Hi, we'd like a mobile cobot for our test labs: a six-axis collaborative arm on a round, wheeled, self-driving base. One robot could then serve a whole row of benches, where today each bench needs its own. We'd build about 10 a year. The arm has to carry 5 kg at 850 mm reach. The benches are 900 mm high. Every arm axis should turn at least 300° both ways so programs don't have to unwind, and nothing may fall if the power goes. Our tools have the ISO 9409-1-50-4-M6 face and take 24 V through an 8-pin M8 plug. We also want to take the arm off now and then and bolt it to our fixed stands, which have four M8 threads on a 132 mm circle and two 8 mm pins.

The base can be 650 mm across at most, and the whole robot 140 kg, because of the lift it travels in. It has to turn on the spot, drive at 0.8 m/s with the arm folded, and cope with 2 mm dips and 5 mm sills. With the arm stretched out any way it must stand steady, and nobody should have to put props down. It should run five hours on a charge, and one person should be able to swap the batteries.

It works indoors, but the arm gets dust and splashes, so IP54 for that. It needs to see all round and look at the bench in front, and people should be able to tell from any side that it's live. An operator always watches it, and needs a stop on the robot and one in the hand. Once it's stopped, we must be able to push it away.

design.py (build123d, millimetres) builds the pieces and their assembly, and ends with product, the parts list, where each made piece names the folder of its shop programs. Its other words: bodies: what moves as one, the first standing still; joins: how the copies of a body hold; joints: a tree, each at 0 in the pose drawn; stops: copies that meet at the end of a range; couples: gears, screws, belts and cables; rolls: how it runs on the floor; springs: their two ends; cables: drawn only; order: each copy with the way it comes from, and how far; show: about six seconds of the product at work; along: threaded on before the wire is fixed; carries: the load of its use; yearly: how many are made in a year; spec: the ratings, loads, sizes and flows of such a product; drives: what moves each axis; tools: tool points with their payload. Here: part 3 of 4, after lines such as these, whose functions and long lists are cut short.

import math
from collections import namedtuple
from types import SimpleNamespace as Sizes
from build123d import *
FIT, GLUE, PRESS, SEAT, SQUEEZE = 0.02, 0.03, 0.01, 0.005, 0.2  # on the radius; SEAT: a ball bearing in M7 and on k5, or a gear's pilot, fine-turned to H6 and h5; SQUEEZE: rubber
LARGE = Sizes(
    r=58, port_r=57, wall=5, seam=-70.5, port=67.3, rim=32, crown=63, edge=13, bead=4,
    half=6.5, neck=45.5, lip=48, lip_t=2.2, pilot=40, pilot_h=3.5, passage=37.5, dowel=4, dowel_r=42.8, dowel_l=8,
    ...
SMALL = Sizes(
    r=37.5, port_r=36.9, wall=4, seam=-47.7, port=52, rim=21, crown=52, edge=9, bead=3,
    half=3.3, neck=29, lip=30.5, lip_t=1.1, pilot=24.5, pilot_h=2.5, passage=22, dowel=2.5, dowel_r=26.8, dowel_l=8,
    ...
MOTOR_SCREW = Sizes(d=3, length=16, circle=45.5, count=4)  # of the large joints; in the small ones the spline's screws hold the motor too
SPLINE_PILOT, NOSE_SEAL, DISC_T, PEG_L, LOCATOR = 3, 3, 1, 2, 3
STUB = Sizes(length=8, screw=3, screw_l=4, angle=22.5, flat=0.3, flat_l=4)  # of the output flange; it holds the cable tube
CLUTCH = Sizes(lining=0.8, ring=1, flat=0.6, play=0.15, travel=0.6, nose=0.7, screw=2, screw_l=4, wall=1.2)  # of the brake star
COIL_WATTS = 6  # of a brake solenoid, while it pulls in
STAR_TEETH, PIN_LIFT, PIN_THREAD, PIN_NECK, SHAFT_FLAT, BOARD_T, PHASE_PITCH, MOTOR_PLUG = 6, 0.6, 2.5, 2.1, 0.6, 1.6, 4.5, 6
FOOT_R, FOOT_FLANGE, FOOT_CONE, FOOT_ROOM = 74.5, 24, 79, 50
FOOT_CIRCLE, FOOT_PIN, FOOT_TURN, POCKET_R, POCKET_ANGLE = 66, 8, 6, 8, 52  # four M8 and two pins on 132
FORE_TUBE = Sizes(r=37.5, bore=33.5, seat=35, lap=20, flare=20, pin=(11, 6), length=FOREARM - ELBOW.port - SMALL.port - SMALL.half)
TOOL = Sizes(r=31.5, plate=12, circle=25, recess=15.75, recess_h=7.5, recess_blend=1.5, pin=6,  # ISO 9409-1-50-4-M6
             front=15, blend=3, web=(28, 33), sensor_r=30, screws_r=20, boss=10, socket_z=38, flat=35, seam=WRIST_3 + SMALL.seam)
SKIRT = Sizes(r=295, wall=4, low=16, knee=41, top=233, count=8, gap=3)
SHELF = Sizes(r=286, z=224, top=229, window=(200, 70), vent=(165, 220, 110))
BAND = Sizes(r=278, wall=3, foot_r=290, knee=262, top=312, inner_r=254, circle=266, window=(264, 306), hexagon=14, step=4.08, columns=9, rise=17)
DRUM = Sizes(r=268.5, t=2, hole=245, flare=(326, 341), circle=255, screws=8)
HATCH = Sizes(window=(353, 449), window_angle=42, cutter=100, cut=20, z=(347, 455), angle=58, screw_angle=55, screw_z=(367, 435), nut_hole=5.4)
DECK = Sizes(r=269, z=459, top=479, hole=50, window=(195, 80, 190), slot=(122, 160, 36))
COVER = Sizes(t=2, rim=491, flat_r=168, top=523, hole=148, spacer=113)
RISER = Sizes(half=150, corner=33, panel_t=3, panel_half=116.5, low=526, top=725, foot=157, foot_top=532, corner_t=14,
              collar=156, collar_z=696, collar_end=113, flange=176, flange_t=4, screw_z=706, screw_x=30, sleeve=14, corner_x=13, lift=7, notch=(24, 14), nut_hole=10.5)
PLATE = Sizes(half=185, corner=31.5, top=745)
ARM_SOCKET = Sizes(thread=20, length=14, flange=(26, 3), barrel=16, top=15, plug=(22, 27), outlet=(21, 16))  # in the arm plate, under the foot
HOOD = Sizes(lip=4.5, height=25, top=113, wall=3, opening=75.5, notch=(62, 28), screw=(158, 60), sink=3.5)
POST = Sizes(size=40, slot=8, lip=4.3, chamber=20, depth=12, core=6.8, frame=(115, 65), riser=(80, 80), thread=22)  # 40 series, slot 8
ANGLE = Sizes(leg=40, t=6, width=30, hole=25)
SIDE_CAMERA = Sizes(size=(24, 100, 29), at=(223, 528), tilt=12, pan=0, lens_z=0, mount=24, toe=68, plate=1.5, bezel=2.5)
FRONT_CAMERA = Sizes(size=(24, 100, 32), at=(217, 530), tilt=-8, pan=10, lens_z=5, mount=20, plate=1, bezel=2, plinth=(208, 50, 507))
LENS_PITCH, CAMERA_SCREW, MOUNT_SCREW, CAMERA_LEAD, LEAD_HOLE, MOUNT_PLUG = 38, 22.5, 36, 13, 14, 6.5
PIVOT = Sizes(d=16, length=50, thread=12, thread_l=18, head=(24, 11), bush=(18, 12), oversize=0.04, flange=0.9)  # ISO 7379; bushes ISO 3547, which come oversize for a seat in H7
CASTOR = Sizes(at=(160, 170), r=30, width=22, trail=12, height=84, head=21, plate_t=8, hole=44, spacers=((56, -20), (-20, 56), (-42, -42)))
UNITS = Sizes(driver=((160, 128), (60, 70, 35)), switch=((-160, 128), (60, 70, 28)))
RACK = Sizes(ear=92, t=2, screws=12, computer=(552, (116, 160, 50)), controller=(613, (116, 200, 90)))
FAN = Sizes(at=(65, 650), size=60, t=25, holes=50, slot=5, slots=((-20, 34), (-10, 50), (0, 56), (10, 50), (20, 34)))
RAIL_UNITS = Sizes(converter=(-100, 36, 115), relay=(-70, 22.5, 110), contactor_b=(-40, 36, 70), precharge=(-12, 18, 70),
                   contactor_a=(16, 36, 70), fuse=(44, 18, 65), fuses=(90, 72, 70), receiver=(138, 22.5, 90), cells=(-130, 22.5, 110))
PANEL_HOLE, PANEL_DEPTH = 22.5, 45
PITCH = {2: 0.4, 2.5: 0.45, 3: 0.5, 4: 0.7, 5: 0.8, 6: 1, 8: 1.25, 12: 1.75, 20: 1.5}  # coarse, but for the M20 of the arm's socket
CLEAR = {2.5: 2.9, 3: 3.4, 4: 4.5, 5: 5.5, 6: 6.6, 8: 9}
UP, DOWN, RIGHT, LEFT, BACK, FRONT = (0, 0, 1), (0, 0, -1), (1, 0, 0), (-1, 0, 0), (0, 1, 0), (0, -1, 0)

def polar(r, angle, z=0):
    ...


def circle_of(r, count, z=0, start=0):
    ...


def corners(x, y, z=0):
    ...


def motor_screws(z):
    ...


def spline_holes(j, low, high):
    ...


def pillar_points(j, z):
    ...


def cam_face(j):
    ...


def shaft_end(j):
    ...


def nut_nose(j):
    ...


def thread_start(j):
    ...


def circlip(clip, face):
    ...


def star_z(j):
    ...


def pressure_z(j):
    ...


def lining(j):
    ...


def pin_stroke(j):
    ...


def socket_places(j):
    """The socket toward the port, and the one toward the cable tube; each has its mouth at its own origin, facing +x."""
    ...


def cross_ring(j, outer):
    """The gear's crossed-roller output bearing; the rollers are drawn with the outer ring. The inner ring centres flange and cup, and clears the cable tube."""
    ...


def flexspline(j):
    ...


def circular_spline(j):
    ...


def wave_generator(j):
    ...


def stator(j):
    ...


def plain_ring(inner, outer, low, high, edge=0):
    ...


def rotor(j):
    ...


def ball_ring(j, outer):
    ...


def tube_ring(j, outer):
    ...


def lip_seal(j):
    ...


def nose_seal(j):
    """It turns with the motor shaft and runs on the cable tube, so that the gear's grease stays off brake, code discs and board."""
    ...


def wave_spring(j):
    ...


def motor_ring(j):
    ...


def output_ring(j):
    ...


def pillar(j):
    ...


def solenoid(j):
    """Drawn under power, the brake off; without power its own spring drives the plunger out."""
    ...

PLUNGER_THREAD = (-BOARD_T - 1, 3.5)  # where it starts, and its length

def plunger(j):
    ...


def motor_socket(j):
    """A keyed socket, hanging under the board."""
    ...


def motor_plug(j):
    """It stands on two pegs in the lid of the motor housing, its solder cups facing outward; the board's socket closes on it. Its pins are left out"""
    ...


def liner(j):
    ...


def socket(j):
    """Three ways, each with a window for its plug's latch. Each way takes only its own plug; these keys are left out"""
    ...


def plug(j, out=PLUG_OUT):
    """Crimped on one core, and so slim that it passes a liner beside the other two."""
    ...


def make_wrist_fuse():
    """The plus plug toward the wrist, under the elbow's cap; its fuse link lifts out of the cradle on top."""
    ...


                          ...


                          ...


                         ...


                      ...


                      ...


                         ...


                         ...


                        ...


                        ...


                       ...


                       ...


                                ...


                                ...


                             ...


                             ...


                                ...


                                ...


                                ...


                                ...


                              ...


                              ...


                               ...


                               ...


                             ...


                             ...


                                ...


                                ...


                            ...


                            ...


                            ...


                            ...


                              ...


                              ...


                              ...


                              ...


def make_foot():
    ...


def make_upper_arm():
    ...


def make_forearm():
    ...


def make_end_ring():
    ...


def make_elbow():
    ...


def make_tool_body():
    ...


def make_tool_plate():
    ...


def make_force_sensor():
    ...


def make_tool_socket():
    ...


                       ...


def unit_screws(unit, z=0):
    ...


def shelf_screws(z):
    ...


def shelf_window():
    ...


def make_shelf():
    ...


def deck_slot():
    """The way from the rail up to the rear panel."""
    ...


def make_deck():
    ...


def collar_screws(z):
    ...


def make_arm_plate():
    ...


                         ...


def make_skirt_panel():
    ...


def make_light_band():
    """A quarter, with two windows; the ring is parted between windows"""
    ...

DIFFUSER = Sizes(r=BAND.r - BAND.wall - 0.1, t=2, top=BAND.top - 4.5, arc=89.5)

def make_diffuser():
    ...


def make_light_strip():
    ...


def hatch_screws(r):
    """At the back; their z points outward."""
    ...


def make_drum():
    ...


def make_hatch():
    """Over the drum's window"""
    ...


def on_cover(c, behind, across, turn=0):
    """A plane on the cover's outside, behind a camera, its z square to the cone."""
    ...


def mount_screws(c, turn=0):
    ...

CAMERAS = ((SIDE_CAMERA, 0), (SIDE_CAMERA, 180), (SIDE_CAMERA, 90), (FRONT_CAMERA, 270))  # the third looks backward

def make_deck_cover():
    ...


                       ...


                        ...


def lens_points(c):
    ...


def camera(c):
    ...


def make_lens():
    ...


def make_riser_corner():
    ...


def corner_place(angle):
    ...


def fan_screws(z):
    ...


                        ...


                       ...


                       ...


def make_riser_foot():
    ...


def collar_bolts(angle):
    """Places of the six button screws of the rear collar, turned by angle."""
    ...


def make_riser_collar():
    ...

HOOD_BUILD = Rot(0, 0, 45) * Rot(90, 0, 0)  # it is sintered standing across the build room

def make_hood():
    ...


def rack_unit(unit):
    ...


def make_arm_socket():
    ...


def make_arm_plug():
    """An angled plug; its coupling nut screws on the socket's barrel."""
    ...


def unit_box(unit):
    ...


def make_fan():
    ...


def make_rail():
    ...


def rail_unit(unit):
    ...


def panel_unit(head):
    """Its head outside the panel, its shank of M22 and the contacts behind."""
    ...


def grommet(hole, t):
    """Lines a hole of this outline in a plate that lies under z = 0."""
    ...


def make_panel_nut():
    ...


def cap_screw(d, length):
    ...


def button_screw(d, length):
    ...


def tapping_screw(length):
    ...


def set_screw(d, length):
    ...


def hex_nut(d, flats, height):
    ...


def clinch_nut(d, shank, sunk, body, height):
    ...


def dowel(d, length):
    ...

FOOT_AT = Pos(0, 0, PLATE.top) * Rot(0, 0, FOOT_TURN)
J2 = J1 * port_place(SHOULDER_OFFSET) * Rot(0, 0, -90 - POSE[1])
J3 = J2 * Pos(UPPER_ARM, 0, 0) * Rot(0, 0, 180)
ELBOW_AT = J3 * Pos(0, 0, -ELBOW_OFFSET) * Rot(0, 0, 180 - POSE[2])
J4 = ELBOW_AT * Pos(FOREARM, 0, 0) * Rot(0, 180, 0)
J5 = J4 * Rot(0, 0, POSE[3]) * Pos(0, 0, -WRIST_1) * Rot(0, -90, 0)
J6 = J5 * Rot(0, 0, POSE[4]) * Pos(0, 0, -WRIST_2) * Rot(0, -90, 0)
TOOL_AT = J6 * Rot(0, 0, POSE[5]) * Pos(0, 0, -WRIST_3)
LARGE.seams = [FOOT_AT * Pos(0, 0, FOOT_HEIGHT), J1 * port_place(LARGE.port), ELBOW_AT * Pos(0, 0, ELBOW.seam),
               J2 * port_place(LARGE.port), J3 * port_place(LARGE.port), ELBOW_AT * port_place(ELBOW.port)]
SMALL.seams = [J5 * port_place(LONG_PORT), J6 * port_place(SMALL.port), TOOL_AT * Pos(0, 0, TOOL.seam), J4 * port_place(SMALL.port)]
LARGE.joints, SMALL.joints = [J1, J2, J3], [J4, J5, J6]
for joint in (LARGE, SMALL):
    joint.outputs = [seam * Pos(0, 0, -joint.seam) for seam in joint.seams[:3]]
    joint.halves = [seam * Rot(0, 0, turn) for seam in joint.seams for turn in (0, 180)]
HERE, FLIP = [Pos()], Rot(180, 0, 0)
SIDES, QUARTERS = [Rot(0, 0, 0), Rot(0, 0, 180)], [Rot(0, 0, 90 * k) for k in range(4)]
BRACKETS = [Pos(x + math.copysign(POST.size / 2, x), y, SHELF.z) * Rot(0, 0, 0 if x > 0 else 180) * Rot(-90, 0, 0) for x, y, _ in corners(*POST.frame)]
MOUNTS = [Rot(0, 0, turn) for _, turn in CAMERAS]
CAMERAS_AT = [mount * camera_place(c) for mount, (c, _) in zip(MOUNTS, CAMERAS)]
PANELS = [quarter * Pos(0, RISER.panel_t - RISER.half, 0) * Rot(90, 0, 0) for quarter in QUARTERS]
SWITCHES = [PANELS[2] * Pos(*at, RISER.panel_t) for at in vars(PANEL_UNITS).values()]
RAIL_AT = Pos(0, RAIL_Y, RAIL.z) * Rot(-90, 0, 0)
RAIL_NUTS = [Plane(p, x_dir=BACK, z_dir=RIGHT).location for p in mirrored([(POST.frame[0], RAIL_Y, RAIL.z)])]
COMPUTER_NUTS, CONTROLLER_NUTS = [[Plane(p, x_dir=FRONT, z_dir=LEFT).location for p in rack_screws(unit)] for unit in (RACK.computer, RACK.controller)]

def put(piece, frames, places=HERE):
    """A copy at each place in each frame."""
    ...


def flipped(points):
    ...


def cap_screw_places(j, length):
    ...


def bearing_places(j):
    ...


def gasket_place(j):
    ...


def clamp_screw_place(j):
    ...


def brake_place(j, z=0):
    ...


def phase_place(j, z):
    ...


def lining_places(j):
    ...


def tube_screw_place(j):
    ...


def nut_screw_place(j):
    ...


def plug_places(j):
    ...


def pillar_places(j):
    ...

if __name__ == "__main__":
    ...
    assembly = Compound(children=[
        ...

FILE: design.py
        *put(button_screw(6, 14), BRACKETS, [Pos(ANGLE.t, ANGLE.hole, 0) * Rot(0, 90, 0)]),  # Bracket screw
        Pos(0, 0, SHELF.z) * make_shelf(),  # Shelf-1
        *put(button_screw(6, 12), HERE, shelf_screws(SHELF.top)),  # Shelf screw
        Pos(0, 0, SHELF.top) * grommet(shelf_window(), SHELF.top - SHELF.z),  # Shelf grommet-1
        Pos() * unit_box(UNITS.driver),  # Wheel driver-1
        Pos() * unit_box(UNITS.switch),  # Network switch-1
        *put(cap_screw(4, 8), HERE, [p for unit in vars(UNITS).values() for p in unit_screws(unit, SHELF.top + 2)]),  # Unit screw
        RAIL_AT * make_rail(),  # Mounting rail-1
        *put(button_screw(6, 10), RAIL_NUTS, [Pos(1, 0, 0) * Rot(0, 90, 0)]),  # Rail screw
        RAIL_AT * Pos(RAIL_UNITS.fuse[0], 0, 0) * rail_unit(RAIL_UNITS.fuse),  # Main fuse-1
        *put(rail_unit(RAIL_UNITS.contactor_a), [RAIL_AT], [(RAIL_UNITS.contactor_a[0], 0, 0), (RAIL_UNITS.contactor_b[0], 0, 0)]),  # Contactor
        RAIL_AT * Pos(RAIL_UNITS.precharge[0], 0, 0) * rail_unit(RAIL_UNITS.precharge),  # Precharge relay-1
        RAIL_AT * Pos(RAIL_UNITS.fuses[0], 0, 0) * rail_unit(RAIL_UNITS.fuses),  # Fuse box-1
        RAIL_AT * Pos(RAIL_UNITS.relay[0], 0, 0) * rail_unit(RAIL_UNITS.relay),  # Safety relay-1
        RAIL_AT * Pos(RAIL_UNITS.receiver[0], 0, 0) * rail_unit(RAIL_UNITS.receiver),  # Stop receiver-1
        RAIL_AT * Pos(RAIL_UNITS.converter[0], 0, 0) * rail_unit(RAIL_UNITS.converter),  # Converter-1
        RAIL_AT * Pos(RAIL_UNITS.cells[0], 0, 0) * rail_unit(RAIL_UNITS.cells),  # Release cells-1
        *put(make_skirt_panel(), [Rot(0, 0, 360 / SKIRT.count * k) for k in range(SKIRT.count)]),  # Skirt panel
        *put(make_light_band(), QUARTERS, [Rot(0, 0, 22.5)]),  # Light band
        *put(cap_screw(4, 8), HERE, circle_of(BAND.circle, SKIRT.count, SKIRT.top)),  # Band screw
        *put(make_diffuser(), QUARTERS, [Rot(0, 0, 22.5 + (90 - DIFFUSER.arc) / 2)]),  # Diffuser
        Rot(0, 0, 159) * make_light_strip(),  # Light strip-1
        Pos() * make_drum(),  # Drum-1
        *put(button_screw(5, 12), HERE, flipped(circle_of(DRUM.circle, DRUM.screws, DECK.z - DRUM.t, 22.5))),  # Drum screw
        *put(clinch_nut(4, HATCH.nut_hole, 0.9, 7.9, 2), [p.location * FLIP for p in hatch_screws(DRUM.r - DRUM.t)]),  # Hatch nut
        Pos() * make_hatch(),  # Hatch-1
        *put(button_screw(4, 8), [p.location for p in hatch_screws(DRUM.r + DRUM.t)]),  # Hatch screw
        Pos(0, 0, DECK.z) * make_deck(),  # Deck-1
        Pos(0, 0, DECK.top) * grommet(Circle(DECK.hole), DECK.top - DECK.z),  # Deck grommet-1
        Pos(0, 0, DECK.top) * grommet(deck_slot(), DECK.top - DECK.z),  # Slot grommet-1
        *put(cap_screw(8, 40), HERE, corners(*POST.frame, DECK.top) + flipped(corners(*POST.riser, DECK.z))),  # Deck screw
        *put(make_riser_post(), HERE, corners(*POST.riser, DECK.top)),  # Riser post
        Pos() * rack_unit(RACK.computer),  # Computer-1
        *put(button_screw(6, 10), COMPUTER_NUTS, [Pos(RACK.t, 0, 0) * Rot(0, 90, 0)]),  # Computer screw
        Pos() * rack_unit(RACK.controller),  # Arm controller-1
        *put(button_screw(6, 10), CONTROLLER_NUTS, [Pos(RACK.t, 0, 0) * Rot(0, 90, 0)]),  # Controller screw
        *put(make_cover_spacer(), HERE, corners(COVER.spacer, COVER.spacer, DECK.top)),  # Cover spacer
        Pos() * make_deck_cover(),  # Deck cover-1
        *put(grommet(Circle(LEAD_HOLE / 2), COVER.t), [on_cover(c, CAMERA_LEAD, 0, turn).location for c, turn in CAMERAS], flipped([(0, 0, -COVER.t)])),  # Camera grommet
        *put(make_side_mount(), MOUNTS[:3]),  # Side mount
        MOUNTS[3] * make_front_mount(),  # Front mount-1
        *put(tapping_screw(13), [p.location for c, turn in CAMERAS for p in mount_screws(c, turn)], flipped([(0, 0, -COVER.t)])),  # Mount screw
        *put(camera(SIDE_CAMERA), CAMERAS_AT[:3]),  # Side camera
        CAMERAS_AT[3] * camera(FRONT_CAMERA),  # Front camera-1
        *put(make_lens(), [at * Pos(p) for at, (c, _) in zip(CAMERAS_AT, CAMERAS) for p in lens_points(c)], [Rot(0, 90, 0)]),  # Camera window
        *put(cap_screw(3, 12), CAMERAS_AT, [Pos(-8, y, 0) * Rot(0, -90, 0) for y in (-CAMERA_SCREW, CAMERA_SCREW)]),  # Camera screw
        *put(plain_ring(0, (MOUNT_PLUG + SQUEEZE) / 2, 0, 4), CAMERAS_AT[:3], [Pos(-SIDE_CAMERA.mount, y, 0) * Rot(0, 90, 0) for y in (-CAMERA_SCREW, CAMERA_SCREW)]),  # Mount plug
        Pos() * make_riser_foot(),  # Riser foot-1
        *put(cap_screw(5, 65), HERE, corners(COVER.spacer, COVER.spacer, RISER.foot_top)),  # Cover screw
        *put(make_riser_corner(), [corner_place(angle) for angle in (-45, 45, 135, 225)]),  # Riser corner
        PANELS[0] * make_front_panel(),  # Front panel-1
        PANELS[2] * make_rear_panel(),  # Rear panel-1
        *put(make_side_panel(), PANELS[1::2]),  # Side panel
        SWITCHES[0] * panel_unit([(15, 0), (15, 8), (9, 8), (9, 16), (20, 16), (20, 27, 6)]),  # Stop button-1
        SWITCHES[1] * panel_unit([(20, 0), (20, 6), (13, 6), (12, 24, 2)]),  # Isolator-1
        SWITCHES[2] * panel_unit([(16, 0), (16, 3), (13, 3), (13, 12, 1)]),  # Charge socket-1
        SWITCHES[3] * panel_unit([(15, 0), (15, 8, 1), (11, 8), (11, 9)]),  # Reset button-1
        SWITCHES[4] * panel_unit([(15, 0), (15, 8, 1), (11, 8), (11, 9)]),  # Release button-1
        SWITCHES[5] * panel_unit([(15, 0), (15, 3), (13, 3), (13, 10, 1)]),  # Service socket-1
        SWITCHES[6] * panel_unit([(15, 0), (14, 22, 6)]),  # Antenna-1
        *put(make_panel_nut(), SWITCHES, [(0, 0, -RISER.panel_t)]),  # Panel nut
        *put(make_fan(), [PANELS[2]], [(way * FAN.at[0], FAN.at[1], -FAN.t) for way in (1, -1)]),  # Fan
        *put(button_screw(4, 35), [PANELS[2]], fan_screws(RISER.panel_t)),  # Fan screw
        *put(hex_nut(4, 7, 3.2), [PANELS[2]], flipped(fan_screws(-FAN.t))),  # Fan nut
        *put(make_riser_collar(), SIDES),  # Riser collar
        *put(plain_ring(CLEAR[8] / 2, RISER.sleeve / 2, RISER.half - RISER.collar, 0), collar_bolts(0) + collar_bolts(180)),  # Collar sleeve
        *put(button_screw(8, 20), HERE, collar_bolts(0) + collar_bolts(180)),  # Riser screw
        *put(clinch_nut(8, RISER.nut_hole, 1.4, 12.7, 5.5), collar_bolts(0)[:2] + collar_bolts(180)[:2], flipped([(0, 0, RISER.half - RISER.collar - RISER.panel_t)])),  # Riser nut
        Pos(0, 0, RISER.top) * make_arm_plate(),  # Arm plate-1
        Pos(0, 0, PLATE.top) * make_arm_socket(),  # Arm socket-1
        FOOT_AT * make_arm_plug(),  # Arm plug-1
        *put(cap_screw(8, 30), HERE, corners(*POST.riser, PLATE.top - 9)),  # Arm plate screw
        *put(button_screw(5, 12), HERE, flipped(collar_screws(RISER.top - RISER.flange_t))),  # Collar screw
        Pos(0, 0, PLATE.top) * HOOD_BUILD.inverse() * make_hood(),  # Hood-1
        *put(tapping_screw(25), HERE, flipped(corners(*HOOD.screw, RISER.top + HOOD.sink))),  # Hood screw
        *put(dowel(FOOT_PIN, 20), [FOOT_AT], circle_of(FOOT_CIRCLE, 2, -12)),  # Foot pin
        FOOT_AT * make_foot(),  # Foot-1
        *put(cap_screw(8, 35), [FOOT_AT], circle_of(FOOT_CIRCLE, 4, FOOT_FLANGE - 8, 45)),  # Foot bolt
        *put(make_large_housing(), LARGE.joints),  # Large housing
        *put(make_large_cap(), LARGE.joints),  # Large cap
        *put(make_large_gasket(), LARGE.joints, gasket_place(LARGE)),  # Large gasket
        *put(cap_screw(LARGE.cap_screw, LARGE.cap_screws[0][1]), LARGE.joints, cap_screw_places(LARGE, LARGE.cap_screws[0][1])),  # Large cap screw
        *put(cap_screw(LARGE.cap_screw, LARGE.cap_screws[-1][1]), LARGE.joints, cap_screw_places(LARGE, LARGE.cap_screws[-1][1])),  # Large cap bolt
        *put(cross_ring(LARGE, True), LARGE.joints),  # Large crossed-roller outer ring
        *put(cross_ring(LARGE, False), LARGE.outputs),  # Large crossed-roller inner ring
        *put(cap_screw(LARGE.screw, LARGE.cross_l), LARGE.joints, flipped(circle_of(LARGE.cross_circle, LARGE.count, LARGE.cross[0] + LARGE.screw + 0.4))),  # Large bearing screw
        *put(lip_seal(LARGE), LARGE.joints),  # Large lip seal
        *put(make_large_output_flange(), LARGE.outputs),  # Large output flange
        *put(make_large_cable_tube(), LARGE.outputs, [Rot(0, 0, STUB.angle)]),  # Large cable tube
        *put(set_screw(STUB.screw, STUB.screw_l), LARGE.outputs, tube_screw_place(LARGE)),  # Large tube screw
        *put(tube_ring(LARGE, True), LARGE.joints),  # Large tube bearing outer ring
        *put(tube_ring(LARGE, False), LARGE.outputs),  # Large tube bearing inner ring
        *put(liner(LARGE), LARGE.outputs),  # Large liner
        *put(cap_screw(LARGE.hub_screw, LARGE.hub_l), LARGE.outputs, circle_of(LARGE.hub_circle, LARGE.count, LARGE.boss[1])),  # Large output screw
        *put(flexspline(LARGE), LARGE.outputs),  # Large flexspline
        *put(circular_spline(LARGE), LARGE.joints),  # Large circular spline
        *put(wave_generator(LARGE), LARGE.joints),  # Large wave generator
        *put(circlip(LARGE.clip, cam_face(LARGE)), LARGE.joints, [Rot(0, 0, 180)]),  # Large retaining ring
        *put(make_large_bearing_plate(), LARGE.joints),  # Large bearing plate
        *put(make_large_motor_housing(), LARGE.joints),  # Large motor housing
        *put(cap_screw(LARGE.spline_screw, LARGE.spline_l), LARGE.joints, spline_holes(LARGE, *LARGE.spline).at),  # Large spline screw
        *put(cap_screw(MOTOR_SCREW.d, MOTOR_SCREW.length), LARGE.joints, motor_screws(LARGE.flange)),  # Large motor screw
        *put(stator(LARGE), LARGE.joints),  # Large stator
        *put(rotor(LARGE), LARGE.joints),  # Large rotor
        *put(make_large_motor_shaft(), LARGE.joints),  # Large motor shaft
        *put(nose_seal(LARGE), LARGE.joints),  # Large nose seal
        *put(ball_ring(LARGE, True), LARGE.joints, bearing_places(LARGE)),  # Large bearing outer ring
        *put(ball_ring(LARGE, False), LARGE.joints, bearing_places(LARGE)),  # Large bearing inner ring
        *put(make_large_brake_collar(), LARGE.joints),  # Large brake collar
        *put(lining(LARGE), LARGE.joints, lining_places(LARGE)),  # Large brake lining
        *put(make_large_brake_star(), LARGE.joints, [(0, 0, star_z(LARGE))]),  # Large brake star
        *put(make_large_pressure_ring(), LARGE.joints, [(0, 0, pressure_z(LARGE))]),  # Large pressure ring
        *put(wave_spring(LARGE), LARGE.joints),  # Large wave spring
        *put(make_large_brake_nut(), LARGE.joints),  # Large brake nut
        *put(set_screw(CLUTCH.screw, CLUTCH.screw_l), LARGE.joints, nut_screw_place(LARGE)),  # Large nut screw
        *put(make_large_brake_cover(), LARGE.joints),  # Large brake cover
        *put(motor_ring(LARGE), LARGE.joints),  # Large motor encoder ring
        *put(output_ring(LARGE), LARGE.outputs),  # Large output encoder ring
        *put(pillar(LARGE), LARGE.joints, pillar_places(LARGE)),  # Large pillar
        *put(make_large_drive_board(), LARGE.joints, [(0, 0, LARGE.board)]),  # Large drive board
        *put(cap_screw(LARGE.pillar, 6), LARGE.joints, pillar_points(LARGE, LARGE.board + BOARD_T)),  # Large board screw
        *put(solenoid(LARGE), LARGE.joints, brake_place(LARGE, LARGE.board + BOARD_T)),  # Large brake solenoid
        *put(plunger(LARGE), LARGE.joints, brake_place(LARGE, LARGE.board + BOARD_T)),  # Large brake plunger
        *put(make_large_brake_pin(), LARGE.joints, brake_place(LARGE)),  # Large brake pin
        *put(motor_plug(LARGE), LARGE.joints, phase_place(LARGE, LARGE.back[1])),  # Large motor plug
        *put(motor_socket(LARGE), LARGE.joints, phase_place(LARGE, LARGE.board)),  # Large motor socket

        *put(socket(LARGE), LARGE.joints, socket_places(LARGE)),  # Large socket
        *put(plug(LARGE), LARGE.joints, plug_places(LARGE))[:-1],  # Large plug
        J3 * plug_places(LARGE)[-1] * make_wrist_fuse(),  # Wrist fuse-1
        *put(dowel(LARGE.dowel, LARGE.dowel_l), LARGE.seams, [(LARGE.dowel_r, 0, -LARGE.dowel_l / 2)]),  # Large dowel
        *put(make_large_clamp(), LARGE.halves),  # Large clamp
        *put(cap_screw(LARGE.clamp_screw, LARGE.clamp_l), LARGE.halves, clamp_screw_place(LARGE)),  # Large clamp screw
        *put(make_large_band(), LARGE.seams),  # Large band
        LARGE.seams[3] * make_upper_arm(),  # Upper arm-1
        ELBOW_AT * make_elbow(),  # Elbow-1
        LARGE.seams[5] * make_forearm(),  # Forearm-1
        SMALL.seams[3] * make_end_ring(),  # End ring-1
        LARGE.seams[5] * Pos(0, -FORE_TUBE.r, FORE_TUBE.length - FORE_TUBE.pin[0]) * Rot(-90, 0, 0) * dowel(LOCATOR, FORE_TUBE.pin[1]),  # End ring pin-1
        *put(make_small_housing(), [J4, J6]),  # Small housing
        J5 * make_long_housing(),  # Long housing-1
        *put(make_small_cap(), SMALL.joints),  # Small cap
        *put(make_small_gasket(), SMALL.joints, gasket_place(SMALL)),  # Small gasket
        *put(cap_screw(SMALL.cap_screw, SMALL.cap_screws[0][1]), SMALL.joints, cap_screw_places(SMALL, SMALL.cap_screws[0][1])),  # Small cap screw
        *put(cap_screw(SMALL.cap_screw, SMALL.cap_screws[-1][1]), SMALL.joints, cap_screw_places(SMALL, SMALL.cap_screws[-1][1])),  # Small cap bolt
        *put(cross_ring(SMALL, True), SMALL.joints),  # Small crossed-roller outer ring
        *put(cross_ring(SMALL, False), SMALL.outputs),  # Small crossed-roller inner ring
        *put(cap_screw(SMALL.screw, SMALL.cross_l), SMALL.joints, flipped(circle_of(SMALL.cross_circle, SMALL.count, SMALL.cross[0] + SMALL.screw + 0.4))),  # Small bearing screw
        *put(lip_seal(SMALL), SMALL.joints),  # Small lip seal
        *put(make_small_output_flange(), SMALL.outputs),  # Small output flange
        *put(make_small_cable_tube(), SMALL.outputs, [Rot(0, 0, STUB.angle)]),  # Small cable tube
        *put(set_screw(STUB.screw, STUB.screw_l), SMALL.outputs, tube_screw_place(SMALL)),  # Small tube screw
        *put(tube_ring(SMALL, True), SMALL.joints),  # Small tube bearing outer ring
        *put(tube_ring(SMALL, False), SMALL.outputs),  # Small tube bearing inner ring
        *put(liner(SMALL), SMALL.outputs),  # Small liner
        *put(cap_screw(SMALL.hub_screw, SMALL.hub_l), SMALL.outputs, circle_of(SMALL.hub_circle, SMALL.count, SMALL.boss[1])),  # Small output screw
        *put(flexspline(SMALL), SMALL.outputs),  # Small flexspline
        *put(circular_spline(SMALL), SMALL.joints),  # Small circular spline
        *put(wave_generator(SMALL), SMALL.joints),  # Small wave generator
        *put(circlip(SMALL.clip, cam_face(SMALL)), SMALL.joints, [Rot(0, 0, 180)]),  # Small retaining ring
        *put(make_small_bearing_plate(), SMALL.joints),  # Small bearing plate
        *put(make_small_motor_housing(), SMALL.joints),  # Small motor housing
        *put(cap_screw(SMALL.spline_screw, SMALL.spline_l), SMALL.joints, spline_holes(SMALL, SMALL.plate[1], SMALL.flange).at),  # Small spline screw
        *put(stator(SMALL), SMALL.joints),  # Small stator
        *put(rotor(SMALL), SMALL.joints),  # Small rotor
        *put(make_small_motor_shaft(), SMALL.joints),  # Small motor shaft
        *put(nose_seal(SMALL), SMALL.joints),  # Small nose seal
        *put(ball_ring(SMALL, True), SMALL.joints, bearing_places(SMALL)),  # Small bearing outer ring
        *put(ball_ring(SMALL, False), SMALL.joints, bearing_places(SMALL)),  # Small bearing inner ring
        *put(make_small_brake_collar(), SMALL.joints),  # Small brake collar
        *put(lining(SMALL), SMALL.joints, lining_places(SMALL)),  # Small brake lining
        *put(make_small_brake_star(), SMALL.joints, [(0, 0, star_z(SMALL))]),  # Small brake star
        *put(make_small_pressure_ring(), SMALL.joints, [(0, 0, pressure_z(SMALL))]),  # Small pressure ring
        *put(wave_spring(SMALL), SMALL.joints),  # Small wave spring
        *put(make_small_brake_nut(), SMALL.joints),  # Small brake nut
        *put(set_screw(CLUTCH.screw, CLUTCH.screw_l), SMALL.joints, nut_screw_place(SMALL)),  # Small nut screw
        *put(make_small_brake_cover(), SMALL.joints),  # Small brake cover
        *put(motor_ring(SMALL), SMALL.joints),  # Small motor encoder ring
        *put(output_ring(SMALL), SMALL.outputs),  # Small output encoder ring
        *put(pillar(SMALL), SMALL.joints, pillar_places(SMALL)),  # Small pillar
        *put(make_small_drive_board(), SMALL.joints, [(0, 0, SMALL.board)]),  # Small drive board
        *put(cap_screw(SMALL.pillar, 6), SMALL.joints, pillar_points(SMALL, SMALL.board + BOARD_T)),  # Small board screw
        *put(solenoid(SMALL), SMALL.joints, brake_place(SMALL, SMALL.board + BOARD_T)),  # Small brake solenoid
        *put(plunger(SMALL), SMALL.joints, brake_place(SMALL, SMALL.board + BOARD_T)),  # Small brake plunger
        *put(make_small_brake_pin(), SMALL.joints, brake_place(SMALL)),  # Small brake pin
        *put(motor_plug(SMALL), SMALL.joints, phase_place(SMALL, SMALL.back[1])),  # Small motor plug
        *put(motor_socket(SMALL), SMALL.joints, phase_place(SMALL, SMALL.board)),  # Small motor socket
        *put(socket(SMALL), SMALL.joints, socket_places(SMALL)),  # Small socket
        *put(plug(SMALL), SMALL.joints, plug_places(SMALL)),  # Small plug
        *put(dowel(SMALL.dowel, SMALL.dowel_l), SMALL.seams, [(SMALL.dowel_r, 0, -SMALL.dowel_l / 2)]),  # Small dowel
        *put(make_small_clamp(), SMALL.halves),  # Small clamp
        *put(cap_screw(SMALL.clamp_screw, SMALL.clamp_l), SMALL.halves, clamp_screw_place(SMALL)),  # Small clamp screw
        *put(make_small_band(), SMALL.seams),  # Small band
        TOOL_AT * make_tool_body(),  # Tool body-1
        TOOL_AT * make_force_sensor(),  # Force sensor-1
        *put(dowel(LOCATOR, 8), [TOOL_AT], [(TOOL.screws_r, 0, z - 4) for z in (TOOL.plate, TOOL.web[0])]),  # Sensor pin
        TOOL_AT * make_tool_plate(),  # Tool plate-1
        *put(cap_screw(4, 16), [TOOL_AT], circle_of(TOOL.screws_r, 3, TOOL.web[0] - 6, 30)),  # Tool plate screw
        *put(cap_screw(4, 12), [TOOL_AT], circle_of(TOOL.screws_r, 3, TOOL.web[1], 90)),  # Sensor screw
        TOOL_AT * Pos(0, TOOL.flat, TOOL.socket_z) * Rot(-90, 0, 0) * make_tool_socket(),  # Tool socket-1
    ])

# ---------------------------------------------------------------- product
AL, SHEET_AL, STEEL, STAINLESS = "aluminium 6061-T6", "aluminium 5052-H32", "mild steel S235", "stainless steel"
BLACK, GREY, BLUE, BRIGHT = "#161616 paint", "#c4c5c7 paint", "#68b2ea paint", "#d5d7d9 aluminium"
AXES = ["base", "shoulder", "elbow", "wrist 1", "wrist 2", "wrist 3"]
HOUSED_IN = ["shoulder link", "upper arm", "upper arm", "forearm", "wrist 1 link", "wrist 2 link"]
OUTPUT_TO = ["frame", "shoulder link", "forearm", "wrist 1 link", "wrist 2 link", "tool"]
HOUSINGS = ["Large housing-1", "Large housing-2", "Large housing-3", "Small housing-1", "Long housing-1", "Small housing-2"]
MODULES = [(j, size, k) for j, size in ((LARGE, "Large"), (SMALL, "Small")) for k in range(3)]
# Each seam: its body, the piece with the bore, the piece with the pilot.
SEAMS = {"Large": [("frame", "Foot-1", "Large output flange-1"), ("shoulder link", HOUSINGS[0], "Large output flange-2"), ("forearm", "Elbow-1", "Large output flange-3"),
                   ("upper arm", HOUSINGS[1], "Upper arm-1"), ("upper arm", HOUSINGS[2], "Upper arm-1"), ("forearm", "Elbow-1", "Forearm-1")],
         "Small": [("wrist 1 link", HOUSINGS[4], "Small output flange-1"), ("wrist 2 link", HOUSINGS[5], "Small output flange-2"), ("tool", "Tool body-1", "Small output flange-3"),
                   ("forearm", HOUSINGS[3], "End ring-1")]}
RATIO = 100


def copies(name, count, k=0):
    """The k-th set of count copies."""
    return [f"{name}-{k * count + i + 1}" for i in range(count)]


def point(frame, *at):
    return [round(v, 3) for v in (frame * Pos(*at)).position]


def way(frame, *along):
    return [round(v, 5) for v in (frame * Pos(*along)).position - frame.position]


def made(name, material, finish, **more):
    return {name: {"folder": name.lower().replace(" ", "_"), "material": material, "finish": finish, **more}}


def bought(name, sold_as, finish=None, material=None, grams=None, **more):
    return {name: {"bought": sold_as, **{key: value for key, value in dict(finish=finish, material=material, grams=grams).items() if value}, **more}}


def threads(points, along, d, length, male=False, pitch=None):
    return [{"male": male, "d": d, "pitch": pitch or PITCH[d], "from": list(p), "to": [a + b * length for a, b in zip(p, along)]} for p in points]


def module_pieces(j, size):
    large = j is LARGE
    # The wave generator has the bore and flat that are ordered with it
    gear = f"strain wave gear set size {'25' if large else '17, short cup'}, {RATIO}:1, {140 if large else 27} Nm on average, {204 if large else 37} Nm peak"
    coil = f"board-mounted solenoid 48 V, {COIL_WATTS} W for 0.1 s to pull in and 0.17 W to hold, stroke {pin_stroke(j):.1f}, with return spring of 0.1 N"
    motor = "frameless servo motor 68 x 26, 48 V, 1.54 Nm, 4.9 Nm peak" if large else "frameless servo motor 44 x 14, 48 V, 0.2 Nm, 0.6 Nm peak"
    cross = f"crossed-roller output bearing for a gear of size {25 if large else 17}, {2 * j.cross_r:g} x {j.boss[0] - j.hub_floor:g}, inner ring drilled on PCD {2 * j.hub_circle:g}"
    ball = f"sealed ball bearing {6805 if large else 6803}-2RS, clearance C3, {2 * j.journal:g} x {2 * j.bearing_r:g} x {j.bearing_w}"
    steady = f"shielded ball bearing {6702 if large else 679}-ZZ, {2 * j.tube_r:g} x {2 * j.tube_bearing[0]:g} x {j.tube_bearing[1]}"
    screw = "ISO4762 M{:g}x{}".format
    grams = (lambda *pair: pair[not large])
    fine = lambda low, male: threads([(0, 0, low)], UP, 2 * j.journal, shaft_end(j) - low, male, j.pitch)
    return [made(f"{size} cap", "PA12", BLUE), made(f"{size} gasket", "rubber EPDM", "black rubber"), made(f"{size} band", "rubber EPDM", "black rubber"),
            made(f"{size} output flange", "aluminium 7075-T6", "aluminium"), made(f"{size} cable tube", "stainless steel 304", STAINLESS), made(f"{size} clamp", "aluminium 7075-T6", "aluminium"),
            made(f"{size} bearing plate", AL, "aluminium"), made(f"{size} motor housing", AL, "aluminium"),
            made(f"{size} motor shaft", "alloy steel 42CrMo4", "steel", threads=fine(thread_start(j), True)),
            made(f"{size} brake collar", "steel C45", "steel"), made(f"{size} brake star", "spring steel", "steel"), made(f"{size} brake pin", "steel C45", "steel"),
            made(f"{size} brake nut", "steel C45", "steel", threads=fine(nut_nose(j), False)), made(f"{size} drive board", "FR4", "green"),
            bought(f"{size} crossed-roller outer ring", cross, "steel", "bearing steel 100Cr6", grams(295, 185)),
            bought(f"{size} crossed-roller inner ring", cross, "steel", "bearing steel 100Cr6", grams(315, 155)),
            bought(f"{size} flexspline", gear, "steel", "alloy steel 42CrMo4", grams(55, 17)),
            bought(f"{size} circular spline", gear, "blackened steel", "ductile iron", grams(200, 48)), bought(f"{size} wave generator", gear, "steel", "bearing steel 100Cr6", grams(130, 35)),
            bought(f"{size} stator", motor, "copper", "copper", grams(340, 95)), bought(f"{size} rotor", motor, "blackened steel", "steel", grams(120, 27)),
            bought(f"{size} bearing outer ring", ball, "steel", "bearing steel 100Cr6", grams(15, 5)), bought(f"{size} bearing inner ring", ball, "steel", "bearing steel 100Cr6", grams(7, 3)),
            bought(f"{size} tube bearing outer ring", steady, "steel", "bearing steel 100Cr6", grams(2, 1.2)), bought(f"{size} tube bearing inner ring", steady, "steel", "bearing steel 100Cr6", grams(1.4, 0.8)),
            bought(f"{size} retaining ring", f"retaining ring DIN 471 {2 * j.journal - 1:g} x {j.clip.t:g}", "blackened steel", "spring steel", flexible=True),
            bought(f"{size} brake lining", f"dry friction washer {2 * j.race:.0f} x {2 * j.root_r - 2} x {CLUTCH.lining:g}, resin-bonded, friction 0.35", "#5a4632 plastic", "phenolic laminate"),
            bought(f"{size} nut screw", f"set screw M{CLUTCH.screw} x {CLUTCH.screw_l} with brass tip", "blackened steel", "steel", threads=threads([(0, 0, 0)], DOWN, CLUTCH.screw, CLUTCH.screw_l, True)),
            bought(f"{size} lip seal", f"rotary lip seal {2 * j.neck:g} x {2 * j.seal_r:g} x {j.seal[1] - j.seal[0]}, turned to size", "black rubber", "rubber NBR"),
            bought(f"{size} nose seal", f"rotary lip seal {2 * j.tube_r:g} x {2 * j.nose_r:g} x {NOSE_SEAL}", "black rubber", "rubber FKM"),
            bought(f"{size} wave spring", f"wave spring washer for a shaft of {2 * j.race:.0f}, {j.strip:g} thick, free height {j.nut[0] - pressure_z(j) - CLUTCH.ring + j.preload:.1f}, {grams(114, 26)} N",
                   "steel", "spring steel", flexible=True),
            bought(f"{size} motor encoder ring", f"reflective absolute code disc {2 * j.outer_ring[0]:g} x {2 * j.outer_ring[1]:g}", "chrome", "aluminium", grams(1.5, 0.8)),
            bought(f"{size} output encoder ring", f"reflective absolute code disc {2 * j.tube_r - 1:g} x {2 * j.inner_ring:g}", "chrome", "aluminium", grams(1.2, 0.8)),
            bought(f"{size} pillar", f"hexagon spacer M{j.pillar:g} x {j.board - j.back[1]:g}, male and female", "brass", "brass C360",
                   threads=threads([(0, 0, 0)], DOWN, j.pillar, 6, True) + threads([(0, 0, j.board - j.back[1])], DOWN, j.pillar, 7)),
            bought(f"{size} brake solenoid", coil, "zinc steel", "steel", grams(7, 4)),
            bought(f"{size} brake plunger", coil, "steel", "steel", grams(2, 1), threads=threads([(0, 0, PLUNGER_THREAD[0])], DOWN, PIN_THREAD, PLUNGER_THREAD[1], True)),
            bought(f"{size} liner", f"polyamide tube {2 * j.tube_bore:g} x {j.liner:g}, cut to length", "white plastic", "PA6"),
            bought(f"{size} motor socket", f"keyed board socket, 3 poles of {grams(20, 8)} A", "black plastic", "PA6", 1),
            bought(f"{size} motor plug", f"keyed panel plug with side solder cups, 3 poles of {grams(20, 8)} A", "black plastic", "PA6", grams(2, 1)),
            bought(f"{size} socket", f"board socket with three differently keyed ways, 2 poles of {grams(20, 8)} A and 2 for the bus", "black plastic", "PA6", grams(2, 0.7)),
            bought(f"{size} plug", f"keyed latching crimp plug {j.plug[0]:g} across, with strain relief, for one core of {grams(20, 8)} A or the bus pair", "white plastic", "PA6", grams(0.4, 0.1)),
            bought(f"{size} tube screw", f"ISO4026 M{STUB.screw}x{STUB.screw_l}"),
            bought(f"{size} cap screw", screw(j.cap_screw, j.cap_screws[0][1]), STAINLESS), bought(f"{size} cap bolt", screw(j.cap_screw, j.cap_screws[-1][1]), STAINLESS),
            bought(f"{size} bearing screw", screw(j.screw, j.cross_l)), bought(f"{size} output screw", screw(j.hub_screw, j.hub_l)),
            bought(f"{size} spline screw", screw(j.spline_screw, j.spline_l)), bought(f"{size} board screw", screw(j.pillar, 6)),
            bought(f"{size} clamp screw", screw(j.clamp_screw, j.clamp_l)), bought(f"{size} dowel", f"ISO2338 {j.dowel:g}x{j.dowel_l}")]


CASTOR_NAME = "swivel castor 60 x 22, polyurethane, 100 kg, stem M12"
WHEEL_BALLS = "double-row angular contact ball bearing 3205-2RS, 25 x 52 x 20.6"
GEARMOTOR = "brushless gear motor 48 V 200 W, 20:1, with encoder and power-off brake of 0.5 Nm"
CAMERA_THREADS = threads([(0, y, 0) for y in (-CAMERA_SCREW, CAMERA_SCREW)], RIGHT, 3, 6)
PANEL_THREAD = threads([(0, 0, 0)], DOWN, 22, 14, True, 1.5)
PIECES = [
    made("Bottom plate", STEEL, "zinc steel"), made("Frame post", "aluminium 6063-T6", "aluminium"), made("Riser post", "aluminium 6063-T6", "aluminium"),
    made("Castor spacer", AL, "aluminium"), made("Castor plate", STEEL, "zinc steel"), made("Pivot block", "steel C45", "zinc steel"),
    made("Rocker", AL, "aluminium"), made("Left rocker", AL, "aluminium"),
    made("Rocker spring", "spring steel", "steel"), made("Spring sleeve", "free-cutting steel 11SMnPb30", "zinc steel"), made("Axle", "steel C45", "steel"),
    made("Shelf bracket", STEEL, "zinc steel"), made("Shelf", SHEET_AL, "aluminium"), made("Skirt panel", "PA12", BLACK), made("Light band", "PA12", BLACK),
    made("Diffuser", "acrylic", "#ffffff plastic"), made("Drum", SHEET_AL, BLACK), made("Deck", AL, BRIGHT), made("Cover spacer", AL, "aluminium"),
    made("Deck cover", SHEET_AL, BLACK), made("Side mount", "PA12", BLACK), made("Front mount", "PA12", BLACK), made("Riser foot", "PA12", BLACK),
    made("Riser corner", AL, BLACK), made("Front panel", SHEET_AL, BLACK), made("Rear panel", SHEET_AL, BLACK), made("Side panel", SHEET_AL, BLACK),
    made("Riser collar", "PA12", BLACK), made("Arm plate", AL, BRIGHT), made("Hood", "PA12", BLACK), made("Foot", AL, BRIGHT),
    made("Hatch", SHEET_AL, BLACK), made("Battery keeper", AL, "aluminium"),
    # The castings are solution treated and aged to T6 before they are machined
    made("Large housing", "aluminium A356", GREY), made("Small housing", "aluminium A356", GREY), made("Long housing", "aluminium A356", GREY), made("Elbow", "aluminium A356", GREY),
    made("Upper arm", AL, BRIGHT), made("Forearm", AL, BRIGHT), made("End ring", AL, "aluminium"), made("Tool body", AL, BRIGHT), made("Tool plate", "aluminium 7075-T6", BRIGHT),
    *module_pieces(LARGE, "Large"), *module_pieces(SMALL, "Small"), made("Bearing retainer", STEEL, "zinc steel"),
    *[piece for size in ("Large", "Small") for piece in (made(f"{size} pressure ring", "spring steel", "steel"), made(f"{size} brake cover", "PA12", "black plastic"))],
    bought("Battery", "lithium iron phosphate battery 48 V 25 Ah with grip, plug, fuse, management board, protection and thermistor", "#27457a plastic", "ABS", 11000),
    bought("Castor stem", CASTOR_NAME, "zinc steel", "steel", 100, threads=threads([(0, 0, CASTOR.height)], UP, 12, 25, True)),
    bought("Castor fork", CASTOR_NAME, "zinc steel", "steel", 130), bought("Castor wheel", CASTOR_NAME, "grey rubber", "PA6", 70),
    bought("Wheel", "drive wheel 150 x 40, polyurethane tyre on an aluminium hub", "dark grey rubber", AL, 850),
    bought("Gearmotor", GEARMOTOR, "blackened steel", "steel", 2100), bought("Gearmotor shaft", GEARMOTOR, "steel", "steel", 70),
    bought("Wheel bearing outer ring", WHEEL_BALLS, "steel", "bearing steel 100Cr6", 125), bought("Wheel bearing inner ring", WHEEL_BALLS, "steel", "bearing steel 100Cr6", 55),
    bought("Pivot bush", "wrapped flanged bush 16 x 18 x 12, PTFE-lined", "bronze", "phosphor bronze"),
    bought("Pivot screw", "shoulder screw ISO 7379 16 x 50, M12", "blackened steel", "steel", threads=threads([(0, 0, -PIVOT.length)], DOWN, PIVOT.thread, PIVOT.thread_l, True)),
    bought("Circlip", "retaining ring DIN 471 25 x 1.2", "blackened steel", "spring steel", flexible=True),
    bought("T-nut", "T-slot nut, slot 8, M6", "zinc steel", "steel", threads=threads([(-1, 0, 0)], LEFT, 6, 7.8)),
    bought("Arm controller", "robot arm controller 48 V DC, limited to 600 W, with stop inputs and braking resistor", "light grey paint", "aluminium", 2600),
    bought("Computer", "fanless computer 12 V 60 W with inertial sensor and wireless network", "dark grey paint", "aluminium", 1400),
    bought("Wheel driver", "two-channel brushless motor driver 48 V 2 x 15 A with stop input, and brake outputs on a supply of 24 V", "dark grey paint", "aluminium", 300),
    bought("Network switch", "Ethernet switch, 5 ports, 12 V 3 W", "dark grey paint", "steel", 150), bought("Fan", "fan 60 x 25, 12 V 2 W, with finger guard", "black plastic", "PBT-GF30", 65),
    bought("Mounting rail", "top-hat rail EN 60715 35 x 7.5", "zinc steel", "steel"), bought("Main fuse", "fuse holder for rail with fuse 40 A 80 V DC", "light grey plastic", "PA6", 80),
    bought("Fuse box", "fuse box 58 V DC for rail, with minus bar and four separate ways, fuses of 20, 15, 10 and 5 A", "black plastic", "PA6", 220),
    bought("Contactor", "DC contactor 60 V 40 A with mirror contact, coil 24 V, for rail", "light grey plastic", "PA6", 280),
    bought("Precharge relay", "precharge relay 60 V for rail, with resistor of 4.7 ohm and 25 W, time-out and contactor output, coil 24 V", "light grey plastic", "PA6", 110),
    bought("Safety relay", "two-channel safety relay 24 V with monitored reset, feedback loop, instant and delayed contacts, for rail", "yellow plastic", "PA6", 190),
    bought("Stop receiver", "two-channel wireless emergency stop receiver 24 V 2 W, for rail, with its hand-held transmitter", "yellow plastic", "PA6", 160),
    bought("Converter", "DC converter 48 V to 24 V 2 A and 12 V 8 A, for rail", "aluminium", "aluminium", 520),
    bought("Release cells", "battery holder for rail with eight lithium cells CR123A, 24 V 1.5 Ah, fuse and blocking diode", "light grey plastic", "PA6", 200),
    bought("Light strip", "LED strip 24 V 15 W, self-adhesive", "white plastic", "silicone", 50),
    bought("Side camera", "depth camera, USB 5 V 3 W, 100 x 29", "#1d1d1d plastic", "aluminium", 75, threads=CAMERA_THREADS),
    bought("Front camera", "depth camera, USB 5 V 3 W, 100 x 32", "#333333 plastic", "aluminium", 90, threads=CAMERA_THREADS),
    bought("Camera window", "optical window 10 x 1", "#8a8a8a plastic", "glass", 0.2), bought("Mount plug", "flush blanking plug for a hole of 6.5", "#161616 plastic", "TPE"),
    bought("Stop button", "emergency stop button M22, two normally closed contacts", "red plastic", "PA6", 60, threads=PANEL_THREAD),
    bought("Isolator", "battery isolator switch M22, 60 V 50 A", "black plastic", "PA6", 90, threads=PANEL_THREAD),
    bought("Charge socket", "charge socket M22, 60 V 15 A, with cover and interlock contact", "black plastic", "PA6", 40, threads=PANEL_THREAD),
    bought("Reset button", "push button M22, one normally open contact", "blue plastic", "PA6", 30, threads=PANEL_THREAD),
    bought("Release button", "spring-return push button M22, one normally open and one normally closed contact", "yellow plastic", "PA6", 30, threads=PANEL_THREAD),
    bought("Service socket", "Ethernet panel socket M22, with cover", "black plastic", "PA6", 25, threads=PANEL_THREAD),
    bought("Antenna", "panel antenna M22 with two leads, 2.4 and 5 GHz", "black plastic", "ABS", 40, threads=PANEL_THREAD),
    bought("Panel nut", "panel nut M22 x 1.5", "black plastic", "PA6", threads=threads([(0, 0, 0)], DOWN, 22, 5, False, 1.5)),
    bought("Force sensor", "six-axis force and torque sensor 60 x 16, 48 V, with a tool supply of 24 V 2 A", "#2a2a2a paint", "aluminium", 110, threads=threads(circle_of(TOOL.screws_r, 3, TOOL.web[0], 90), DOWN, 4, 9)),
    bought("Wrist fuse", "keyed latching crimp plug 4.2 across, with exchangeable fuse link 7.5 A 125 V DC, size 2410", "red plastic", "PA6", 1),
    bought("Arm socket", "keyed circular panel socket M20 with moulded lead, 2 poles of 20 A and 2 for the bus", "chrome", "brass C360", 35,
           threads=threads([(0, 0, 0)], DOWN, ARM_SOCKET.thread, ARM_SOCKET.length, True) + threads([(0, 0, ARM_SOCKET.top)], DOWN, ARM_SOCKET.barrel, 12, True, 0.75)),
    bought("Arm plug", "keyed circular angled plug M16 with strain relief, 2 poles of 20 A and 2 for the bus", "black plastic", "PA6", 25,
           threads=threads([(0, 0, ARM_SOCKET.top)], DOWN, ARM_SOCKET.barrel, 10, False, 0.75)),
    bought("Tool socket", "panel socket M8, 8 pins, 24 V 2 A", "chrome", "brass C360", 5, threads=threads([(0, 0, 0)], DOWN, 8, 10, True)),
    bought("Riser screw", "ISO7380 M8x20", STAINLESS), bought("Collar sleeve", "compression limiter for M8, 14 x 6, knurled", "zinc steel", "steel"),
    bought("Riser nut", "self-clinching nut M8", "zinc steel", "steel", threads=threads([(0, 0, -1.4)], UP, 8, 6.9)), bought("Hatch screw", "ISO7380 M4x8", "blackened steel"),
    *[bought(f"{name} grommet", f"slit rubber grommet for {hole}", "black rubber", "rubber EPDM") for name, hole in (
        ("Shelf", "an opening of 200 x 70"), ("Deck", "a hole of 100"), ("Slot", "an opening of 160 x 36"), ("Camera", "a hole of 14"))],
    # Screws in the joints are of class 12.9. Threads in joints and running gear, the brake pins too, are set with thread locker
    *[bought(name, size) for name, size in {
        "Post screw": "ISO10642 M8x35", "Battery screw": "ISO4762 M6x16", "Castor bolt": "ISO4762 M8x80", "Castor nut": "ISO4032 M12", "Block screw": "ISO10642 M8x30",
        "Spring bolt": "ISO4762 M8x120", "Keeper screw": "ISO7380 M4x8", "Wheel screw": "ISO4762 M6x16", "Gearmotor screw": "ISO4762 M5x20", "Bracket screw": "ISO7380 M6x14",
        "Shelf screw": "ISO7380 M6x12", "Unit screw": "ISO4762 M4x8", "Fan screw": "ISO7380 M4x35", "Fan nut": "ISO4032 M4", "Band screw": "ISO4762 M4x8", "Battery keeper screw": "ISO7380 M6x16",
        "Drum screw": "ISO7380 M5x12", "Deck screw": "ISO4762 M8x40", "Mount screw": "TAPPING 4.2x13", "Camera screw": "ISO4762 M3x12", "Cover screw": "ISO4762 M5x65",
        "Hatch nut": "CLINCH M4", "Arm plate screw": "ISO4762 M8x30", "Collar screw": "ISO7380 M5x12", "Hood screw": "TAPPING 4.2x25",
        "Rail screw": "ISO7380 M6x10", "Computer screw": "ISO7380 M6x10", "Controller screw": "ISO7380 M6x10", "Large motor screw": "ISO4762 M3x16", "End ring pin": "ISO2338 3x6", "Sensor pin": "ISO2338 3x8",
        "Foot pin": "ISO2338 8x20", "Foot bolt": "ISO4762 M8x35", "Tool plate screw": "ISO4762 M4x16", "Sensor screw": "ISO4762 M4x12"}.items()]]


def module_names(j, size, k):
    counts = {"bearing screw": j.count, "output screw": j.count, "spline screw": j.spline_count, "bearing outer ring": 2, "bearing inner ring": 2, "pillar": 3, "board screw": 3,
              "motor screw": MOTOR_SCREW.count, "socket": 2, "brake lining": 2, "cap screw": 2, "cap bolt": len(j.cap_screws) - 2, "clamp": 2, "clamp screw": 2}
    return lambda *parts: [copy for part in parts for copy in copies(f"{size} {part}", counts.get(part, 1), k)]


def plug_names(n):
    """Of a joint's two sockets; the last of the elbow's holds the fuse."""
    _, size, k = MODULES[n]
    names = copies(f"{size} plug", 6, k)
    return names[:-1] + ["Wrist fuse-1"] if AXES[n] == "elbow" else names


def step(names, direction=None, travel=None):
    return {"put": [names] if isinstance(names, str) else names, **({"from": list(direction), "travel": travel} if direction else {})}


def group(name, steps, direction, travel):
    return [{"group": name, "steps": steps}, step("@" + name, direction, travel)]


def module_order(n, first=()):
    """One joint, built aside; it stays open until the arm is wired."""
    j, size, k = MODULES[n]
    of, rear, front = module_names(j, size, k), way(j.joints[k], *UP), way(j.joints[k], *DOWN)
    (outer_a, outer_b), (inner_a, inner_b) = of("bearing outer ring"), of("bearing inner ring")
    star = [step(of("brake star")), *[step(name, side, 5) for name, side in zip(of("brake lining"), (front, rear))]]
    output = [step(of("output flange")), step(of("dowel"), front, 10)]
    wound = [step(of("motor housing")), step(of("stator"), front, 40), step(of("motor plug"), rear, 10)]  # the phases are soldered now, from outside
    motor = [step(of("motor shaft")), step(of("nose seal"), front, 10), step(of("tube bearing outer ring", "tube bearing inner ring"), rear, 10), step(of("rotor"), front, 50),
             step([outer_a, inner_a], front, 25), step([outer_b, inner_b], rear, 25), step(of("bearing plate"), front, 25), step(of("wave generator"), front, 20), step(of("retaining ring"), front, 10),
             *group(f"{AXES[n]} stator", wound, rear, 60), step(of("brake collar"), rear, 15), *group(f"{AXES[n]} star", star, rear, 15),
             *[step(of(part), rear, 15) for part in ("pressure ring", "wave spring", "brake nut")], step(of("nut screw"), way(j.joints[k], *BACK), 10), step(of("motor encoder ring"), rear, 15)]
    tube = [step(of("cable tube")), step(of("liner"), rear, 130), step(of("output encoder ring"), rear, 10)]
    board = [step(of("drive board")), step(of("socket"), rear, 10), step(of("motor socket"), front, 10), step(of("brake solenoid", "brake plunger"), rear, 20),
             step(of("brake cover"), front, 20), step(of("brake pin"), front, 20)]
    unit, screws = group(f"{AXES[n]} motor", motor, rear, 100), [step(of("spline screw"), rear, 100)]
    return [step(HOUSINGS[n]), step(of("crossed-roller outer ring", "crossed-roller inner ring"), front, 30), step(of("bearing screw"), front, 40), step(of("lip seal"), front, 10),
            *group(f"{AXES[n]} output", output, front, 20), step(of("flexspline"), rear, 120), step(of("output screw"), rear, 140), step(of("circular spline"), rear, 100),
            *(screws + unit + [step(of("motor screw"), rear, 100)] if j is LARGE else unit + screws),
            *group(f"{AXES[n]} tube", tube, rear, 140), step(of("tube screw"), way(j.outputs[k], *polar(1, STUB.angle)), 10), step(of("pillar"), rear, 40),
            *group(f"{AXES[n]} board", board, rear, 30), step(of("board screw"), rear, 20)]


def plug_order(n):
    j, _, k = MODULES[n]
    return [step(plug_names(n)[3 * i:3 * i + 3], way(j.joints[k] * place, *RIGHT), j.plug[1] + 0.5) for i, place in enumerate(socket_places(j))]


def cap_order(n):
    j, size, k = MODULES[n]
    of, rear = module_names(j, size, k), way(j.joints[k], *UP)
    if AXES[n] != "wrist 3":
        return [step(of("gasket"), rear, 70), step(of("cap"), rear, 70), step(of("cap screw", "cap bolt"), rear, 60)]
    aside = lambda name, lift, angle: {"put": [name], "path": [way(J6, 0, 0, lift), way(J6, *polar(100, angle))]}  # past the forearm
    return [*[aside(name, 30, 180) for name in of("gasket", "cap")], *[aside(name, 36, angle) for name, angle in zip(of("cap screw"), (90, 270))], step(of("cap bolt"), rear, 60)]


def seam_order(j, size, k):
    of, sides = module_names(j, size, k), [way(half, *BACK) for half in j.halves[2 * k:2 * k + 2]]
    return ([step(half, side, 80) for half, side in zip(of("clamp"), sides)] + [step(screw, side, 80) for screw, side in zip(of("clamp screw"), sides)]
            + [{"put": of("band"), "in_place": "opened"}])  # the band is a closed ring, stretched over the joint


ROCKERS = ["Rocker-1", "Left rocker-1"]


def drive_order(k):
    out, inward = way(SIDES[k], *RIGHT), way(SIDES[k], *LEFT)
    of = lambda name, count=1: copies(name, count, k)
    unit = [step(ROCKERS[k]), *[step(name, side, 15) for name, side in zip(of("Pivot bush", 2), (out, inward))],
            step(of("Wheel bearing outer ring") + of("Wheel bearing inner ring"), out, 25), step(of("Bearing retainer"), out, 10), step(of("Keeper screw", 4), out, 15), step(of("Axle"), out, 30),
            step(of("Circlip"), inward, 20), step(of("Gearmotor") + of("Gearmotor shaft"), inward, 45), step(of("Gearmotor screw", 4), inward, 25),
            step(of("Wheel"), out, 20), step(of("Wheel screw", 4), out, 45)]
    return [*group(f"drive {k + 1}", unit, UP, 470), step(of("Pivot screw"), out, 75),
            step(of("Rocker spring"), UP, 80), step(of("Spring sleeve"), UP, 120), step(of("Spring bolt"), UP, 130)]


def castor_order(k):
    of = lambda name: copies(name, 1, k)
    return group(f"castor {k + 1}", [step(of("Castor plate")), step(of("Castor stem") + of("Castor fork") + of("Castor wheel"), DOWN, 30), step(of("Castor nut"), UP, 25)], UP, 120)

def camera_order(k):
    mount, body = (f"Side mount-{k + 1}", f"Side camera-{k + 1}") if k < 3 else ("Front mount-1", "Front camera-1")
    ahead = way(CAMERAS_AT[k], *RIGHT)
    steps = [step(mount), step(body, ahead, 40), step(copies("Camera window", 3, k), ahead, 5), step(copies("Camera screw", 2, k), way(CAMERAS_AT[k], *LEFT), 30)]
    steps += [step(copies("Mount plug", 2, k), way(CAMERAS_AT[k], *LEFT), 10)] if k < 3 else []
    screws = [step(name, tuple(-p.z_dir), 15) for name, p in zip(copies("Mount screw", 2, k), mount_screws(*CAMERAS[k]))]
    return [step(f"Camera grommet-{k + 1}", tuple(-on_cover(CAMERAS[k][0], CAMERA_LEAD, 0, CAMERAS[k][1]).z_dir), 10), *group(f"camera {k + 1}", steps, UP, 40), *screws]


RAIL_COPIES = ["Main fuse-1", "Contactor-1", "Contactor-2", "Precharge relay-1", "Fuse box-1", "Safety relay-1", "Stop receiver-1", "Converter-1", "Release cells-1"]
SWITCH_COPIES = ["Stop button-1", "Isolator-1", "Charge socket-1", "Reset button-1", "Release button-1", "Service socket-1", "Antenna-1"]
SKIRT_COPIES = copies("Skirt panel", SKIRT.count)
ORDER = [
    step("Bottom plate-1"), step(copies("Pivot block", 2), UP, 20), step(copies("Block screw", 4), DOWN, 35), step(copies("Frame post", 4), UP, 20), step(copies("Post screw", 4), DOWN, 40),
    step("Battery keeper-1", UP, 20), step(copies("Battery keeper screw", 2), UP, 20), step(copies("Castor spacer", 12), UP, 20), *[s for k in range(4) for s in castor_order(k)],
    step(copies("Castor bolt", 12), UP, 110), *drive_order(0), *drive_order(1), step(copies("T-nut", 4), UP, 280),
    *[step(f"{name}-{k + 1}", way(at, *RIGHT), 20) for name in ("Shelf bracket", "Bracket screw") for k, at in enumerate(BRACKETS)],
    step("Shelf-1", UP, 250), step(copies("Shelf screw", 4), UP, 20), step("Shelf grommet-1", UP, 10),
    step(["Wheel driver-1", "Network switch-1"], UP, 240), step(copies("Unit screw", 4), UP, 20),
    step(copies("T-nut", 2, 2), UP, 90), step("Mounting rail-1", BACK, 20), step(copies("Rail screw", 2), BACK, 20), *[step(name, BACK, 30) for name in RAIL_COPIES],
    *[s for k in range(4) for s in group(f"light {k + 1}", [step(f"Light band-{k + 1}"), {"put": [f"Diffuser-{k + 1}"], "path": [list(polar(-6, 67.5 + 90 * k)), [0, 0, 100]]}], UP, 100)],
    step(copies("Band screw", SKIRT.count), UP, 100), {"put": ["Light strip-1"], "in_place": "wound"},  # it comes off a reel, and is stuck on round the band
    *group("deck", [step("Deck-1"), step(["Deck grommet-1", "Slot grommet-1"], UP, 25), step(copies("Riser post", 4), UP, 20), step(copies("Deck screw", 4, 1), DOWN, 45),
                    *group("drum", [step("Drum-1"), *[step(f"Hatch nut-{k + 1}", tuple(-p.z_dir), 10) for k, p in enumerate(hatch_screws(DRUM.r))]], DOWN, 20),
                    step(copies("Drum screw", DRUM.screws), DOWN, 20)], UP, 160),
    step(copies("Deck screw", 4), UP, 45), step(copies("Cover spacer", 4), UP, 20), *group("cover", [step("Deck cover-1"), *[s for k in range(len(CAMERAS)) for s in camera_order(k)]], UP, 260),
    step("Riser foot-1", UP, 230), step(copies("Cover screw", 4), UP, 70), step(copies("Riser corner", 4), UP, 20), step(copies("Side panel", 2), UP, 210),
    *[step(copies("T-nut", 2, k), UP, RISER.top + 15 - at.position.Z) for k, at in enumerate((COMPUTER_NUTS + CONTROLLER_NUTS)[::2], 3)],
    step("Arm plate-1", UP, 20), step(copies("Arm plate screw", 4), UP, 40), step("Arm socket-1", UP, 25),
    step("Computer-1", FRONT, 260), step(copies("Computer screw", 4), FRONT, 20), step("Arm controller-1", FRONT, 260), step(copies("Controller screw", 4), FRONT, 20),
    {"group": "front panel", "steps": [step("Front panel-1"), step(copies("Riser nut", 2, 1), BACK, 10)]},
    {"group": "rear panel", "steps": [step("Rear panel-1"), step(copies("Riser nut", 2), FRONT, 10), step(SWITCH_COPIES, BACK, 50), step(copies("Panel nut", len(SWITCHES)), FRONT, 45),
                                      step(copies("Fan", 2), FRONT, 10), step(copies("Fan screw", 4), BACK, 40), step(copies("Fan nut", 4), FRONT, 10)]},
    *[{"put": [f"@{name} panel"], "path": [[0, 0, RISER.lift - 0.5], [0, out, 0], [300, 0, 0]]} for name, out in (("front", -20), ("rear", PANEL_DEPTH + 1))],
    *[s for k, side in enumerate((BACK, FRONT)) for s in group(f"collar {k + 1}", [
        step(f"Riser collar-{k + 1}"), *[step(name, way(at, *UP), 10) for name, at in zip(copies("Collar sleeve", 6, k), collar_bolts(180 * k))]], side, 80)],
    *[step(f"Riser screw-{k + 1}", way(at, *UP), 25) for k, at in enumerate(collar_bolts(0) + collar_bolts(180))],
    step(copies("Collar screw", 4), DOWN, 15), step(copies("Foot pin", 2), UP, 20), step("Hood-1", UP, 20),
    *[{"put": [name], "path": [[0, 0, -45], [math.copysign(120, x), 0, 0]]} for name, (x, _, _) in zip(copies("Hood screw", 4), corners(*HOOD.screw))],
    step("Arm plug-1", UP, 20), step("Foot-1", UP, 30), step(copies("Foot bolt", 4), UP, 100),
    *group("base joint", module_order(0), UP, 20), *seam_order(LARGE, "Large", 0),
    *group("shoulder joint", module_order(1), way(J2, *UP), 20), *seam_order(LARGE, "Large", 1),
    *group("upper arm", [step("Upper arm-1"), step("Large dowel-4", way(J2, *LEFT), 10), step("Large dowel-5", way(J2, *RIGHT), 10)], way(J2, *RIGHT), 20), *seam_order(LARGE, "Large", 3),
    *group("elbow joint", module_order(2), way(J2, *RIGHT), 20), *seam_order(LARGE, "Large", 4), step("Elbow-1", way(J3, *DOWN), 20), *seam_order(LARGE, "Large", 2),
    *group("forearm", [step("Forearm-1"), step("End ring-1", way(ELBOW_AT, *RIGHT), 30), step("End ring pin-1", way(LARGE.seams[5], *FRONT), 10),
                       step("Large dowel-6", way(ELBOW_AT, *LEFT), 10), step("Small dowel-4", way(ELBOW_AT, *RIGHT), 10)],
           way(ELBOW_AT, *RIGHT), 20), *seam_order(LARGE, "Large", 5),
    *group("wrist 1 joint", module_order(3), way(J4, *LEFT), 20), *seam_order(SMALL, "Small", 3),
    *group("wrist 2 joint", module_order(4), way(J5, *LEFT), 20), *seam_order(SMALL, "Small", 0),
    *group("wrist 3 joint", module_order(5), way(J6, *LEFT), 20), *seam_order(SMALL, "Small", 1),
